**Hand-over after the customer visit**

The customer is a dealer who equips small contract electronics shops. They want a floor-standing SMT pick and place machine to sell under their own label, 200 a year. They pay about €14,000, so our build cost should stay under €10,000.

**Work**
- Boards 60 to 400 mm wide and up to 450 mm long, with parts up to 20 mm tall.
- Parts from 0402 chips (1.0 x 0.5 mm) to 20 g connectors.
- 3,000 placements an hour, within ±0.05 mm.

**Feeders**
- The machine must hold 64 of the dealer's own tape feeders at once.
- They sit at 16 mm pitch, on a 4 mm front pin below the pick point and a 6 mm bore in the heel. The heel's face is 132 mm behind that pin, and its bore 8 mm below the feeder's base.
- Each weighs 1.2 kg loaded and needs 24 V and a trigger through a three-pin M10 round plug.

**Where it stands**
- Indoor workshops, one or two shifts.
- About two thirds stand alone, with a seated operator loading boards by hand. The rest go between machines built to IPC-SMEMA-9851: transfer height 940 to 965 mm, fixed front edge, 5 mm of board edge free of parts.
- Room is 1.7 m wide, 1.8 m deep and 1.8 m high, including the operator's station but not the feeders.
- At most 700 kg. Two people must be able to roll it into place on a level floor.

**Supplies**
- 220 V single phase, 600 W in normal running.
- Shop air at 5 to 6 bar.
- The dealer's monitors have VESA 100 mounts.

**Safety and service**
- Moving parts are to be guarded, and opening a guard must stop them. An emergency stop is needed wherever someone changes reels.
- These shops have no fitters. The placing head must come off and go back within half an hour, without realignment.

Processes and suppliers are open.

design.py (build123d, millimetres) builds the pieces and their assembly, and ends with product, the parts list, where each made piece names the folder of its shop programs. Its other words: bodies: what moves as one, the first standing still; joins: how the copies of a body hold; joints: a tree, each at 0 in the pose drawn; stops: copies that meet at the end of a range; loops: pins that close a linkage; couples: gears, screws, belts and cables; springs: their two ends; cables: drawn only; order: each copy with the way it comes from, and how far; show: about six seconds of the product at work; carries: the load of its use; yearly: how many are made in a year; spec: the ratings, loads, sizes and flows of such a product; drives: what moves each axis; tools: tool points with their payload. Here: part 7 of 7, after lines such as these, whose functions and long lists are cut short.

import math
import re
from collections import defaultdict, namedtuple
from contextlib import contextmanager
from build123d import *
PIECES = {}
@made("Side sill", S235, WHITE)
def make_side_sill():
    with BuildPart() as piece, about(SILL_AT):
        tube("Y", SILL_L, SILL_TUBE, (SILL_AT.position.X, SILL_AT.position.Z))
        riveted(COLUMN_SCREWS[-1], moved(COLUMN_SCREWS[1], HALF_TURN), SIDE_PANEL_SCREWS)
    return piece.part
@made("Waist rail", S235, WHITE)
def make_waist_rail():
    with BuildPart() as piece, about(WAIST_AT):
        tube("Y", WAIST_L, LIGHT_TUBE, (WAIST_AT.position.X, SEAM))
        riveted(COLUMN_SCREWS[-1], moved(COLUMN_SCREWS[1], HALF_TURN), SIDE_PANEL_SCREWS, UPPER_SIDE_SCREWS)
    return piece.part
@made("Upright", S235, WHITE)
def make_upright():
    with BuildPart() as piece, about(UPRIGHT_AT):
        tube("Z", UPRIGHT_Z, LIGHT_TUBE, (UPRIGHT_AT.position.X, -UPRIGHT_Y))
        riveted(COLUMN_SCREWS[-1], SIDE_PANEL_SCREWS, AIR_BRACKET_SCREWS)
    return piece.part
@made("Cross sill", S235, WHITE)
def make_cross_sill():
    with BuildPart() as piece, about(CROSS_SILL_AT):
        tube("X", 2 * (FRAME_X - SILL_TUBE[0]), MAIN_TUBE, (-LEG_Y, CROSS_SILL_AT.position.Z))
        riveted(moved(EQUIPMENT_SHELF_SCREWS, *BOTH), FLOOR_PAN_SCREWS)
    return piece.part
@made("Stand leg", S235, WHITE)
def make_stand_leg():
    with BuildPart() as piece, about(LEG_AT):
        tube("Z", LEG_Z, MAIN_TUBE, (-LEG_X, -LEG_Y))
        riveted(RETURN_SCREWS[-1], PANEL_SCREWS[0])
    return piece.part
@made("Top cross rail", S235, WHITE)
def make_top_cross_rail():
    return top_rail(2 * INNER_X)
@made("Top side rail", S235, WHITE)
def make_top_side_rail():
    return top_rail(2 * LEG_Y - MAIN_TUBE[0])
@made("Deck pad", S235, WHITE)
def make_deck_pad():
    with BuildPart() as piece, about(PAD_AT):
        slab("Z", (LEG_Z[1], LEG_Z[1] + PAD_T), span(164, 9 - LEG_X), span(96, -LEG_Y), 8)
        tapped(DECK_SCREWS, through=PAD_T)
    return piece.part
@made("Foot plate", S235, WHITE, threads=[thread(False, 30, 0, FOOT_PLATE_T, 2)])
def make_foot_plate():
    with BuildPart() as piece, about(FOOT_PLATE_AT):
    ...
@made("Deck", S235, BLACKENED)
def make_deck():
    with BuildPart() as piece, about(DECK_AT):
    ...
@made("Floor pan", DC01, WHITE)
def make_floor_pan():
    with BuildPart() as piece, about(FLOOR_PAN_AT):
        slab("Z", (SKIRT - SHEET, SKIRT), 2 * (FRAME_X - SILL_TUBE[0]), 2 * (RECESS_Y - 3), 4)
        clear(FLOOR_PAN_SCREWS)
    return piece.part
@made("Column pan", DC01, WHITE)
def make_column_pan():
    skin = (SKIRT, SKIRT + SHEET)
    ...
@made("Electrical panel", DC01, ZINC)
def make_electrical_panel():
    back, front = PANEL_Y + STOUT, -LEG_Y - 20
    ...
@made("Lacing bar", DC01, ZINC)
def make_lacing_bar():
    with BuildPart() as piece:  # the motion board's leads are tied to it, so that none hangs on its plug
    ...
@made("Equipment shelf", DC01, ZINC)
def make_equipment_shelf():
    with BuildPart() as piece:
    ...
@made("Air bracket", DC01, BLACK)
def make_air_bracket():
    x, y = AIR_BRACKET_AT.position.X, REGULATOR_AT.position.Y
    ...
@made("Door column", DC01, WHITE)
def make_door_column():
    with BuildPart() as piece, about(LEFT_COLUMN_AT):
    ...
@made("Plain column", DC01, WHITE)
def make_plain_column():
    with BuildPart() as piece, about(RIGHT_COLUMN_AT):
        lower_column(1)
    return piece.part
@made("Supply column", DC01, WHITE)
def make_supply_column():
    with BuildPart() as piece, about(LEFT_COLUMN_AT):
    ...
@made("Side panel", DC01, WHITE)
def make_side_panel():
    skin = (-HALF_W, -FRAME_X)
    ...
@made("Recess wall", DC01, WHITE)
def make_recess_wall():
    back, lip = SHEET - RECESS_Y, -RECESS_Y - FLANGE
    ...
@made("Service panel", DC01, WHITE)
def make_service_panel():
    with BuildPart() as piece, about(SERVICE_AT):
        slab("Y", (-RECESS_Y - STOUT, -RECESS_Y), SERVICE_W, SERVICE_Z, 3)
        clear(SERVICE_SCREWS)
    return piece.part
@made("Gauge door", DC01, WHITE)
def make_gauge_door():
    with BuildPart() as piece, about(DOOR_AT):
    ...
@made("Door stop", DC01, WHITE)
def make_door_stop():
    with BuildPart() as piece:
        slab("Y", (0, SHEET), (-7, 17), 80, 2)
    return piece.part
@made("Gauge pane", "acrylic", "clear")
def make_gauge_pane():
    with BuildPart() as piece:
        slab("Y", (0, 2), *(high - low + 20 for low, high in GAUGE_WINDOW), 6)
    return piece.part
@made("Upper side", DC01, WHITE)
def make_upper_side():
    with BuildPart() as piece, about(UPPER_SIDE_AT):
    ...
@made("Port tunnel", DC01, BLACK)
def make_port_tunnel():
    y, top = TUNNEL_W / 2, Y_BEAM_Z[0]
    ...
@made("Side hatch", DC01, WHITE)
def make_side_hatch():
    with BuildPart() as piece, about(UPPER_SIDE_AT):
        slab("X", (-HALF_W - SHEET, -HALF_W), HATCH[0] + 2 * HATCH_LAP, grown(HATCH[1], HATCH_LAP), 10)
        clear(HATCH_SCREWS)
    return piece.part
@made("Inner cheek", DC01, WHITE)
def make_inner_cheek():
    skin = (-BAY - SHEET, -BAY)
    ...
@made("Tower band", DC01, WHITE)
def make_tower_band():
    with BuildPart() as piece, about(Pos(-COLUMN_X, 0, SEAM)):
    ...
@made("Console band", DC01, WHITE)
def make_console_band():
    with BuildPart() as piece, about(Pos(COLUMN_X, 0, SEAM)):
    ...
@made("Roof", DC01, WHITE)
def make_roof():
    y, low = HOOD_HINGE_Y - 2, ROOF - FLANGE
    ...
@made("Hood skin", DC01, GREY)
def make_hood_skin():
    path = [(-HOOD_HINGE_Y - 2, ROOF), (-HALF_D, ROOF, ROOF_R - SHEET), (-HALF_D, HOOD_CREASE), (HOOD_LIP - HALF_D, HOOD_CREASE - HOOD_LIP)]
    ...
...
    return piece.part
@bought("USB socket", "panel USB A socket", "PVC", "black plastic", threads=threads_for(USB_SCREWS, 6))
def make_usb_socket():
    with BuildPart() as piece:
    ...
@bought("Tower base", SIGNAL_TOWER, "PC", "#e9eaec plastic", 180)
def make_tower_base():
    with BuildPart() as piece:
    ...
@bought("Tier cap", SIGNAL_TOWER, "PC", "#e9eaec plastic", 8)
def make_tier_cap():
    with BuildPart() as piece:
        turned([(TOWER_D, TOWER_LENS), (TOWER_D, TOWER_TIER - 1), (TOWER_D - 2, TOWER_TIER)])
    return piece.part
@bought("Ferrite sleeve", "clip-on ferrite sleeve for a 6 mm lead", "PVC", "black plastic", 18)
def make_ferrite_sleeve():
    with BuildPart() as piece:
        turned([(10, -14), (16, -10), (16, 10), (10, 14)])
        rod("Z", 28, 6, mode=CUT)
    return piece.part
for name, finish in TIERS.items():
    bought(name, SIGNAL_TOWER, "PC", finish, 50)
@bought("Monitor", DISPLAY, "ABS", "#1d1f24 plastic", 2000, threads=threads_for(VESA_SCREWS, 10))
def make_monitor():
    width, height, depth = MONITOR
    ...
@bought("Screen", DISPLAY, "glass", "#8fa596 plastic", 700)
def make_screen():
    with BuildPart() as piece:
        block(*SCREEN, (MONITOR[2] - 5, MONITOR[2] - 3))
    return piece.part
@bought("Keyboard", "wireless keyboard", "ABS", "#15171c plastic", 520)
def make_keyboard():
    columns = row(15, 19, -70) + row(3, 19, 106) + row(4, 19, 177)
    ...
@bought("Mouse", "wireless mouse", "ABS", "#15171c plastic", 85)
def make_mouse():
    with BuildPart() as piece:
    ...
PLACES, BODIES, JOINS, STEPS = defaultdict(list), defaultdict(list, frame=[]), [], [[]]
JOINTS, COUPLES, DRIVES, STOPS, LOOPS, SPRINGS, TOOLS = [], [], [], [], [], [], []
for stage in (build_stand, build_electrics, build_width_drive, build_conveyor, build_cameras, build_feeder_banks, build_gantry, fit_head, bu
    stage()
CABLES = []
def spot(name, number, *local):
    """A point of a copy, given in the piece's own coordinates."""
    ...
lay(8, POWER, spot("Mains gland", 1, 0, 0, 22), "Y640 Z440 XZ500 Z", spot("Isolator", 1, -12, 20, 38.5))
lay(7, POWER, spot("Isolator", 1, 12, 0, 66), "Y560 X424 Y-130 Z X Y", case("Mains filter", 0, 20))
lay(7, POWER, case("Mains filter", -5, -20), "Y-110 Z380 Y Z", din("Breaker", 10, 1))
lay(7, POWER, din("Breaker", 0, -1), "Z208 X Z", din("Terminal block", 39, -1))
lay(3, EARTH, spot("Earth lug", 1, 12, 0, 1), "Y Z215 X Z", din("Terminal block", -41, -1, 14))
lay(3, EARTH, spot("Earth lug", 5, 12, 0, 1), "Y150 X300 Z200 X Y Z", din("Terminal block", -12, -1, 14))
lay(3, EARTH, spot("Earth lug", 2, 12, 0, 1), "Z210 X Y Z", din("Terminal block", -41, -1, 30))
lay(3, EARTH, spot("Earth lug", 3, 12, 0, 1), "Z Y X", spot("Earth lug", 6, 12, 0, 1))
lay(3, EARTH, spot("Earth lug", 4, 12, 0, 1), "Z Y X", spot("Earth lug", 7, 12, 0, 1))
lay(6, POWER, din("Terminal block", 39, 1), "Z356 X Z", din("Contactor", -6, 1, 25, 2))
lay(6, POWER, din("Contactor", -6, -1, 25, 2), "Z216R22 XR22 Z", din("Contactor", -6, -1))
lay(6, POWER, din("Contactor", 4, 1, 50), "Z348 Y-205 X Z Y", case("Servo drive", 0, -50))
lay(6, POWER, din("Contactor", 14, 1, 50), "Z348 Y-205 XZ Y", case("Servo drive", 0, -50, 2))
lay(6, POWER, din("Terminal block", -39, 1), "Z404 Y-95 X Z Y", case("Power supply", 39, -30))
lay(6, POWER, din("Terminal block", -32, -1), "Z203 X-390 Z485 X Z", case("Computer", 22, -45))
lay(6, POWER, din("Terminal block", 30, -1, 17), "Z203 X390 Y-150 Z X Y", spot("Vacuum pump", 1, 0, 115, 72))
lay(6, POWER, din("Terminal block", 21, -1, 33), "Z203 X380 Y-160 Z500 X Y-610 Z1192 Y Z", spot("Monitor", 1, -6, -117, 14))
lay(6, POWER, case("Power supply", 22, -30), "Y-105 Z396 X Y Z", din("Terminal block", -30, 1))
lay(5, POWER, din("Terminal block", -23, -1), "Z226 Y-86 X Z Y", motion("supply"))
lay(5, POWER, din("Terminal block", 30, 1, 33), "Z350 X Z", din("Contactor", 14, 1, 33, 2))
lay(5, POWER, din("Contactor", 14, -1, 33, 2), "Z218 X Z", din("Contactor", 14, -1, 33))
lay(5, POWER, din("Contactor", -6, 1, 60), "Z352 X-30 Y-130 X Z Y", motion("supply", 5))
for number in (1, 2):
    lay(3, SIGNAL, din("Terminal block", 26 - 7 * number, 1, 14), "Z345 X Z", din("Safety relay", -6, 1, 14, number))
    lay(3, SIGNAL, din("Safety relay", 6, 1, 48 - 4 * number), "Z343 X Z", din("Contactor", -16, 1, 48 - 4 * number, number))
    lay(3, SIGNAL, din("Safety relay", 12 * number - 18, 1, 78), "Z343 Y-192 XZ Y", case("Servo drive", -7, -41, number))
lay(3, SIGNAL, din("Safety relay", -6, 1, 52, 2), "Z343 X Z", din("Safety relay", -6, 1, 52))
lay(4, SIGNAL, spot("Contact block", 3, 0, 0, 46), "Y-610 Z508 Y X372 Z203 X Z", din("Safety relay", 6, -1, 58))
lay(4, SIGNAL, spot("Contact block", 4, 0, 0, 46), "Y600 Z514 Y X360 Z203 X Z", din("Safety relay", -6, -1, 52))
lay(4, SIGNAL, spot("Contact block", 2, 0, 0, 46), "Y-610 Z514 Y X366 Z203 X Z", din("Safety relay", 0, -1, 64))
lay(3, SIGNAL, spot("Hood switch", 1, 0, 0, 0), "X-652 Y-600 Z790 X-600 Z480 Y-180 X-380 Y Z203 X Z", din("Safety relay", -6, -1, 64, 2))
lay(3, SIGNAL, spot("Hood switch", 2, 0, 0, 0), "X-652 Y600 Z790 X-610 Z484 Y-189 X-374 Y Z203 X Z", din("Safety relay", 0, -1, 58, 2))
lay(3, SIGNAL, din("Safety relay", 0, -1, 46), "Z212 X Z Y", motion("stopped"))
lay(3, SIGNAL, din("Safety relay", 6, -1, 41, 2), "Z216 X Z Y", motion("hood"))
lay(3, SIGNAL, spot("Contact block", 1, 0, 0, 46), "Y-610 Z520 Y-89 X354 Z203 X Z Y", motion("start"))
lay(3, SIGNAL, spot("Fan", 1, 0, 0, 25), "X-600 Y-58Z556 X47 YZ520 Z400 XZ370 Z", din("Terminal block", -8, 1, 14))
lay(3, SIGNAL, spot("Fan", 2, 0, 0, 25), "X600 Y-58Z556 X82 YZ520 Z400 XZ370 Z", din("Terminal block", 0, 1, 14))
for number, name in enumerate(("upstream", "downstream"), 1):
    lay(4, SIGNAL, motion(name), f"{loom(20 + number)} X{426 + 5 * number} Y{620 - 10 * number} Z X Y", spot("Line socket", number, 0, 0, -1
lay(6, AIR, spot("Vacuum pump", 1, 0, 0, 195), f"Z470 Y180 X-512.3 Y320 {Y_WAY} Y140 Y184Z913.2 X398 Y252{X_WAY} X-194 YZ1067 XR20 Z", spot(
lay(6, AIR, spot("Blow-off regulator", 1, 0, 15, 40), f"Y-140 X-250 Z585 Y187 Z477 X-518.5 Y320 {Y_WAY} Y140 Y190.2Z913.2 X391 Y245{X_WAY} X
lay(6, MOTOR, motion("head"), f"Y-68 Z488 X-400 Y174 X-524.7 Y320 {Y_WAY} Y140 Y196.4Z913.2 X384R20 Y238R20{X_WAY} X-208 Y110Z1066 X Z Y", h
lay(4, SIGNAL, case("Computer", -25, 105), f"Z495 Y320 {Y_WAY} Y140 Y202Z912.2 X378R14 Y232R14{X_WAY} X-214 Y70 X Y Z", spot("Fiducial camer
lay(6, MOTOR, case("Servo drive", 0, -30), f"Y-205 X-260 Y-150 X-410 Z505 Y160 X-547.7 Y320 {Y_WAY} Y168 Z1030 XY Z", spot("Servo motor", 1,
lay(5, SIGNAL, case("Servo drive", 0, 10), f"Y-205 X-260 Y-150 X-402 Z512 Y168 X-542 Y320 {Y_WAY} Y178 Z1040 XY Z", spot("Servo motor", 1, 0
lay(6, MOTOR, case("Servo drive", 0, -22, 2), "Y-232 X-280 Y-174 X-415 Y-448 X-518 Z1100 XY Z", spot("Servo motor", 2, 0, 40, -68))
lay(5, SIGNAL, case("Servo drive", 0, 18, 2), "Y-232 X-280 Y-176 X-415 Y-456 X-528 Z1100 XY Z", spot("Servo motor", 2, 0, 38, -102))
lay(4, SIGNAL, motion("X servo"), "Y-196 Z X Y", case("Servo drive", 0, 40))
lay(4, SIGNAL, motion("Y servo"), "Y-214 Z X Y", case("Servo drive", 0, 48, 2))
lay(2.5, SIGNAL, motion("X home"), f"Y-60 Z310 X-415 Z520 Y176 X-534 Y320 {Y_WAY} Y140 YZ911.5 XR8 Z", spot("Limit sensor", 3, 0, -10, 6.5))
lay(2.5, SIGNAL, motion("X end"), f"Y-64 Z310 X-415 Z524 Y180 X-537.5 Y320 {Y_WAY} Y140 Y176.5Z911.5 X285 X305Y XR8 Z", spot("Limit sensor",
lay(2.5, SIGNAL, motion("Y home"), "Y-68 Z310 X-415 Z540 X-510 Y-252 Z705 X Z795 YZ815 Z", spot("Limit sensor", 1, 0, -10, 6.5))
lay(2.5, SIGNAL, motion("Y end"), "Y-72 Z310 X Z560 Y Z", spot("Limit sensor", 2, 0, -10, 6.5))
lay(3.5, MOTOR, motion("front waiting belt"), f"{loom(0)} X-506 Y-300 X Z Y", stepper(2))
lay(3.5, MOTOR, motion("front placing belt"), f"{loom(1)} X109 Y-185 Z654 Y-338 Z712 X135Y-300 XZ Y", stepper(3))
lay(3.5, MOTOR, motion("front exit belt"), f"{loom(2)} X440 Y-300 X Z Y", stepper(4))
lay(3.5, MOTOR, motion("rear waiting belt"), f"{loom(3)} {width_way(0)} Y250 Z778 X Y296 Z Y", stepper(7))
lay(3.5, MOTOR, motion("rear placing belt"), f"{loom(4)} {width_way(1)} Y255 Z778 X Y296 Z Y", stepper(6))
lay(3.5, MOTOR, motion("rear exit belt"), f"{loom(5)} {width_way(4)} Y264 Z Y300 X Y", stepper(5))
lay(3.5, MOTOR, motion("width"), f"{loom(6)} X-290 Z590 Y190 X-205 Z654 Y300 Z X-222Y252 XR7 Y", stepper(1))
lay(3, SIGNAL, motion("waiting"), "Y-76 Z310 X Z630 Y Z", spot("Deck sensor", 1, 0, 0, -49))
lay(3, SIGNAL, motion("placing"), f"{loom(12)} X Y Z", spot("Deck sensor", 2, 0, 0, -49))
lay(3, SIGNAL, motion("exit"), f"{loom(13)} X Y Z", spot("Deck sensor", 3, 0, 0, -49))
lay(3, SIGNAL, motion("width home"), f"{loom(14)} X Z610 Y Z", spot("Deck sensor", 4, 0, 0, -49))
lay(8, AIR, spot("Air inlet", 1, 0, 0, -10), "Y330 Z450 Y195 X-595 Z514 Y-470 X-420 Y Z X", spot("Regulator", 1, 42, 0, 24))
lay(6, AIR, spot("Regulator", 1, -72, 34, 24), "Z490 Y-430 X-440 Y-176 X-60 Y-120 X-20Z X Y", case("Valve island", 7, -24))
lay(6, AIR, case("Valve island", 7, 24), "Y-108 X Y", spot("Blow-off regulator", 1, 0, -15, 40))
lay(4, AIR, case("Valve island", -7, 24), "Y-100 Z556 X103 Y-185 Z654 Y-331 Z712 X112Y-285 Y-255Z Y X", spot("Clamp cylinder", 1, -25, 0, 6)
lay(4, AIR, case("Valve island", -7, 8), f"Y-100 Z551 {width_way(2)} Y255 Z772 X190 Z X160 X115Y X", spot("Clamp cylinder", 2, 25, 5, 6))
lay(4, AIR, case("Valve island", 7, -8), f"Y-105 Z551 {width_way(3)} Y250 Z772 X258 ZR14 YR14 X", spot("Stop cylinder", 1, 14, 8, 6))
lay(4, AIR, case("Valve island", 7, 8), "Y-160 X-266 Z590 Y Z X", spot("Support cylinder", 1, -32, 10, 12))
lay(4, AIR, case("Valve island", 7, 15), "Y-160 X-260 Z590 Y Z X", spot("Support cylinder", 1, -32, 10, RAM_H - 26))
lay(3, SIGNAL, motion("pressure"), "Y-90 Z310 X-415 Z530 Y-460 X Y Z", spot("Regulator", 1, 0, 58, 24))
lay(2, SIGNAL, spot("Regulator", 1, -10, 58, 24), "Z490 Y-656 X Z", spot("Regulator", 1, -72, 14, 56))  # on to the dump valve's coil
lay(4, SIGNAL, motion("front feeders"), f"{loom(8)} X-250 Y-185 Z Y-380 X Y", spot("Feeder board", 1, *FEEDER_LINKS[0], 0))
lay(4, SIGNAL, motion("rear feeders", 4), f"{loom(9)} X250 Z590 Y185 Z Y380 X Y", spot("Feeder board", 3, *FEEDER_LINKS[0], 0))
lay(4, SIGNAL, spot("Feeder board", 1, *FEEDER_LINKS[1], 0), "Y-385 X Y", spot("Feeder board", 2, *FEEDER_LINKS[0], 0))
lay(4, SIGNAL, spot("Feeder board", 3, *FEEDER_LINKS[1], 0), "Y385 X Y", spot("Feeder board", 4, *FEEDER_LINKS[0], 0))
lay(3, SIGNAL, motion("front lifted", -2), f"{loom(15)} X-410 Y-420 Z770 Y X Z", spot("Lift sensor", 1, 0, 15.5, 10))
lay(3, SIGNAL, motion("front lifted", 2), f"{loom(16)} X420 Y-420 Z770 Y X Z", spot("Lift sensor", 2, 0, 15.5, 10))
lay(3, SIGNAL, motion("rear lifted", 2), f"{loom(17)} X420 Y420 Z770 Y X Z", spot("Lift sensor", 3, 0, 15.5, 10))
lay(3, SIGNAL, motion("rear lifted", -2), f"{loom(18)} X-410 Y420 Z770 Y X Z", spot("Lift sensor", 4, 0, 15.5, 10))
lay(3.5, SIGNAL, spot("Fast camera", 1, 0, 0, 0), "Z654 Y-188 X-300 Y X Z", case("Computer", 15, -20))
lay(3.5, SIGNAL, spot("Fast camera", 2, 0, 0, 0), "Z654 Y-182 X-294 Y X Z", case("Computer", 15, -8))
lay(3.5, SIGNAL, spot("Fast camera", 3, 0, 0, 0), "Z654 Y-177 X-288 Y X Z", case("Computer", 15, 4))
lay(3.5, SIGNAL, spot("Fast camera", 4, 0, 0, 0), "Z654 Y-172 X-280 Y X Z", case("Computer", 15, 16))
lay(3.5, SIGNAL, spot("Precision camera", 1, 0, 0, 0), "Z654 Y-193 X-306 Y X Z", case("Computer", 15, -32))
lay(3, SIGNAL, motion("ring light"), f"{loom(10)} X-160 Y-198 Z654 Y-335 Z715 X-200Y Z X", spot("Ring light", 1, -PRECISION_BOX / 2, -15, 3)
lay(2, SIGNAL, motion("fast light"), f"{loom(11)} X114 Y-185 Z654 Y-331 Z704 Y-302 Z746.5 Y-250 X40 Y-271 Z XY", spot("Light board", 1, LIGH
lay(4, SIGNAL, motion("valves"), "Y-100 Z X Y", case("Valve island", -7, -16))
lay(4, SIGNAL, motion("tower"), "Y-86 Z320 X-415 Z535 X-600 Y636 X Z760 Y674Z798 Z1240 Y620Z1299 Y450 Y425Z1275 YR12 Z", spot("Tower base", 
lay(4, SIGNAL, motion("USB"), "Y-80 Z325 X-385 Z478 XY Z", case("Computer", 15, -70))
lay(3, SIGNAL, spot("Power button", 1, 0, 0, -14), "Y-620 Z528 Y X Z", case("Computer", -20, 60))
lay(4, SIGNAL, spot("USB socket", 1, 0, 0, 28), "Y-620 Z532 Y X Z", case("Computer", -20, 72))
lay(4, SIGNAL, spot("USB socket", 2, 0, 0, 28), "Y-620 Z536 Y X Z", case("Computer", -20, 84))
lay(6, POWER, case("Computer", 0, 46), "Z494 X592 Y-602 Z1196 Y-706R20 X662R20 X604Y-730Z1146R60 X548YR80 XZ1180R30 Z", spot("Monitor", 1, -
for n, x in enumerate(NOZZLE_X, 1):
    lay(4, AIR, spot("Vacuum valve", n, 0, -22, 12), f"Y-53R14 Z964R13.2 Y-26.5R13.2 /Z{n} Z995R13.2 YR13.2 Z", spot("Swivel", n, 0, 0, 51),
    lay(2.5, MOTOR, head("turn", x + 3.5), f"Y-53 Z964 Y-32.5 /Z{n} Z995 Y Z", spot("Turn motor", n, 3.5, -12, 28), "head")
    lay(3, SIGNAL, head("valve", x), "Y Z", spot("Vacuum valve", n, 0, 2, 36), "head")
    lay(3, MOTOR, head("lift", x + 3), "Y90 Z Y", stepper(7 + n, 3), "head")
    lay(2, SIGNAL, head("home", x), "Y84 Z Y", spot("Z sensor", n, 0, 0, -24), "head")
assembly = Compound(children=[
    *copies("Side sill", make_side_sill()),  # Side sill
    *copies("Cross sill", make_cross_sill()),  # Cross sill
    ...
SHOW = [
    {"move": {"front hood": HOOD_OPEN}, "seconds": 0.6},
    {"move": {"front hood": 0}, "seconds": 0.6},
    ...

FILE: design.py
product = {
    "name": "SMT pick and place machine",
    "yearly": 200,

    "pieces": PIECES,
    "bodies": dict(BODIES),
    "joins": JOINS,
    "joints": JOINTS,
    "stops": STOPS,
    "loops": LOOPS,
    "couples": COUPLES,
    "springs": SPRINGS,
    "drives": DRIVES,
    "tools": TOOLS,
    # Rails
    #   220 V 10 A: gland, isolator, filter, 30 mA breaker, terminal block; on to the 24 V supply, computer, monitor and vacuum pump
    #   220 V 8 A, switched: through two contactors in series to both servo drives
    #   24 V 14.6 A: from the power supply; through a 3 A fuse terminal to the motion board's logic, sensors, valves, lights, safety relays and fans
    #   24 V 10 A, fused and switched: through the third poles of both contactors to the motion board's stepper drivers,
    #     and through fuses on that board to the head (4 A at most, a 5 A plug-in fuse, 10 A plugs, 0.75 mm2) and the feeder banks (1 A each, fused 1.5),
    #     and to the dump valve (0.1 A, fused 0.5) by two cores of the pressure switch's lead
    #   5 V and 3.3 V 0.5 A: converters on the boards; 5 V 0.5 A to each camera from the computer's USB ports
    #   earth: from the terminal block to the electrical panel, the supply column and a stud welded to the stand; a strap from such a stud to each upper housing;
    #     columns, side and service panels, recess walls, floor pan, hatches and roof each by two toothed washers
    #   but for the earth wires, each cable is one sheath that holds all the cores of its load, the return included
    #   the mains cord is the installer's and ends here at its gland; the 64 feeder sockets wait for the user's feeders
    # Air: 5 to 6 bar through the filter regulator and its dump valve to the valve island, which works both clamps, the board supports and the stop;
    #   0.3 bar from the blow-off regulator, and the pump's vacuum, go through both chains to the manifold's two galleries
    # Motors and encoders; no axis has a brake, and without power springs keep the nozzles from dropping
    #   X and Y servos (2.8 A, 8.4 A peak): servo drives 1 and 2, each by a 6 mm power and a 5 mm encoder cable, X through the Y chain
    #   six belt steppers and the width stepper (1 A): 2 A drivers on the motion board, by 3.5 mm leads, the rear rail's through the width chain;
    #     the rear motors face the other way, so their sockets have one coil reversed
    #   four lift (1 A) and four rotation steppers (0.6 A): 2 A drivers on the head board, which a 6 mm link feeds through both chains
    # Sensors
    #   four limit, three board, width home, four feeder lift sensors, pressure switch and start button: inputs of the motion board, 2.5 and 3 mm leads
    #   four lift home sensors and the four valves with their vacuum sensors: the head board, 2 and 3 mm leads
    #   six cameras: the computer, by USB leads, the fiducial camera's through both chains
    # Stop circuit: the front and rear emergency stops (two channels) and the reset button go to safety relay 1, both hood switches to safety relay 2.
    #   Their outputs are in series: either takes the torque off both servo drives, which then brake dynamically, and drops both contactors, whose
    #   mirror contacts are in the reset loop. Each relay reports to its own input (stopped, hood); the dump valve loses its current
    #   with the stepper drivers and vents the cylinders; the computer stays on.
    # Line: a relay contact and an input on the motion board for each line socket (machine ready, board available)
    # Outputs: signal tower, both camera lights and the valve island from the motion board's switches; both fans from the terminal block
    "cables": CABLES,
    "order": STEPS[0],
    "show": SHOW,
    "carries": [{"on": ["Feeder plate-1"], "newtons": 400}, {"on": ["Feeder plate-2"], "newtons": 400}, {"on": ["Keyboard tray-1"], "newtons": 250}],  # 32 loaded feeders on each bank; someone who leans on the tray
    "spec": {
        "grams": 580000,
        "volts": 220,
        "watts": 600,
        "mates": [["Monitor arm-1", "VESA 100"]],
        "flows": [{"of": "air", "bar": 0.5, "in": list(spot("Swivel", 1, 0, 0, 49)), "out": list(spot("Nozzle", 1, 0, 0, 1)), "bore": 0.6}],
    },
}
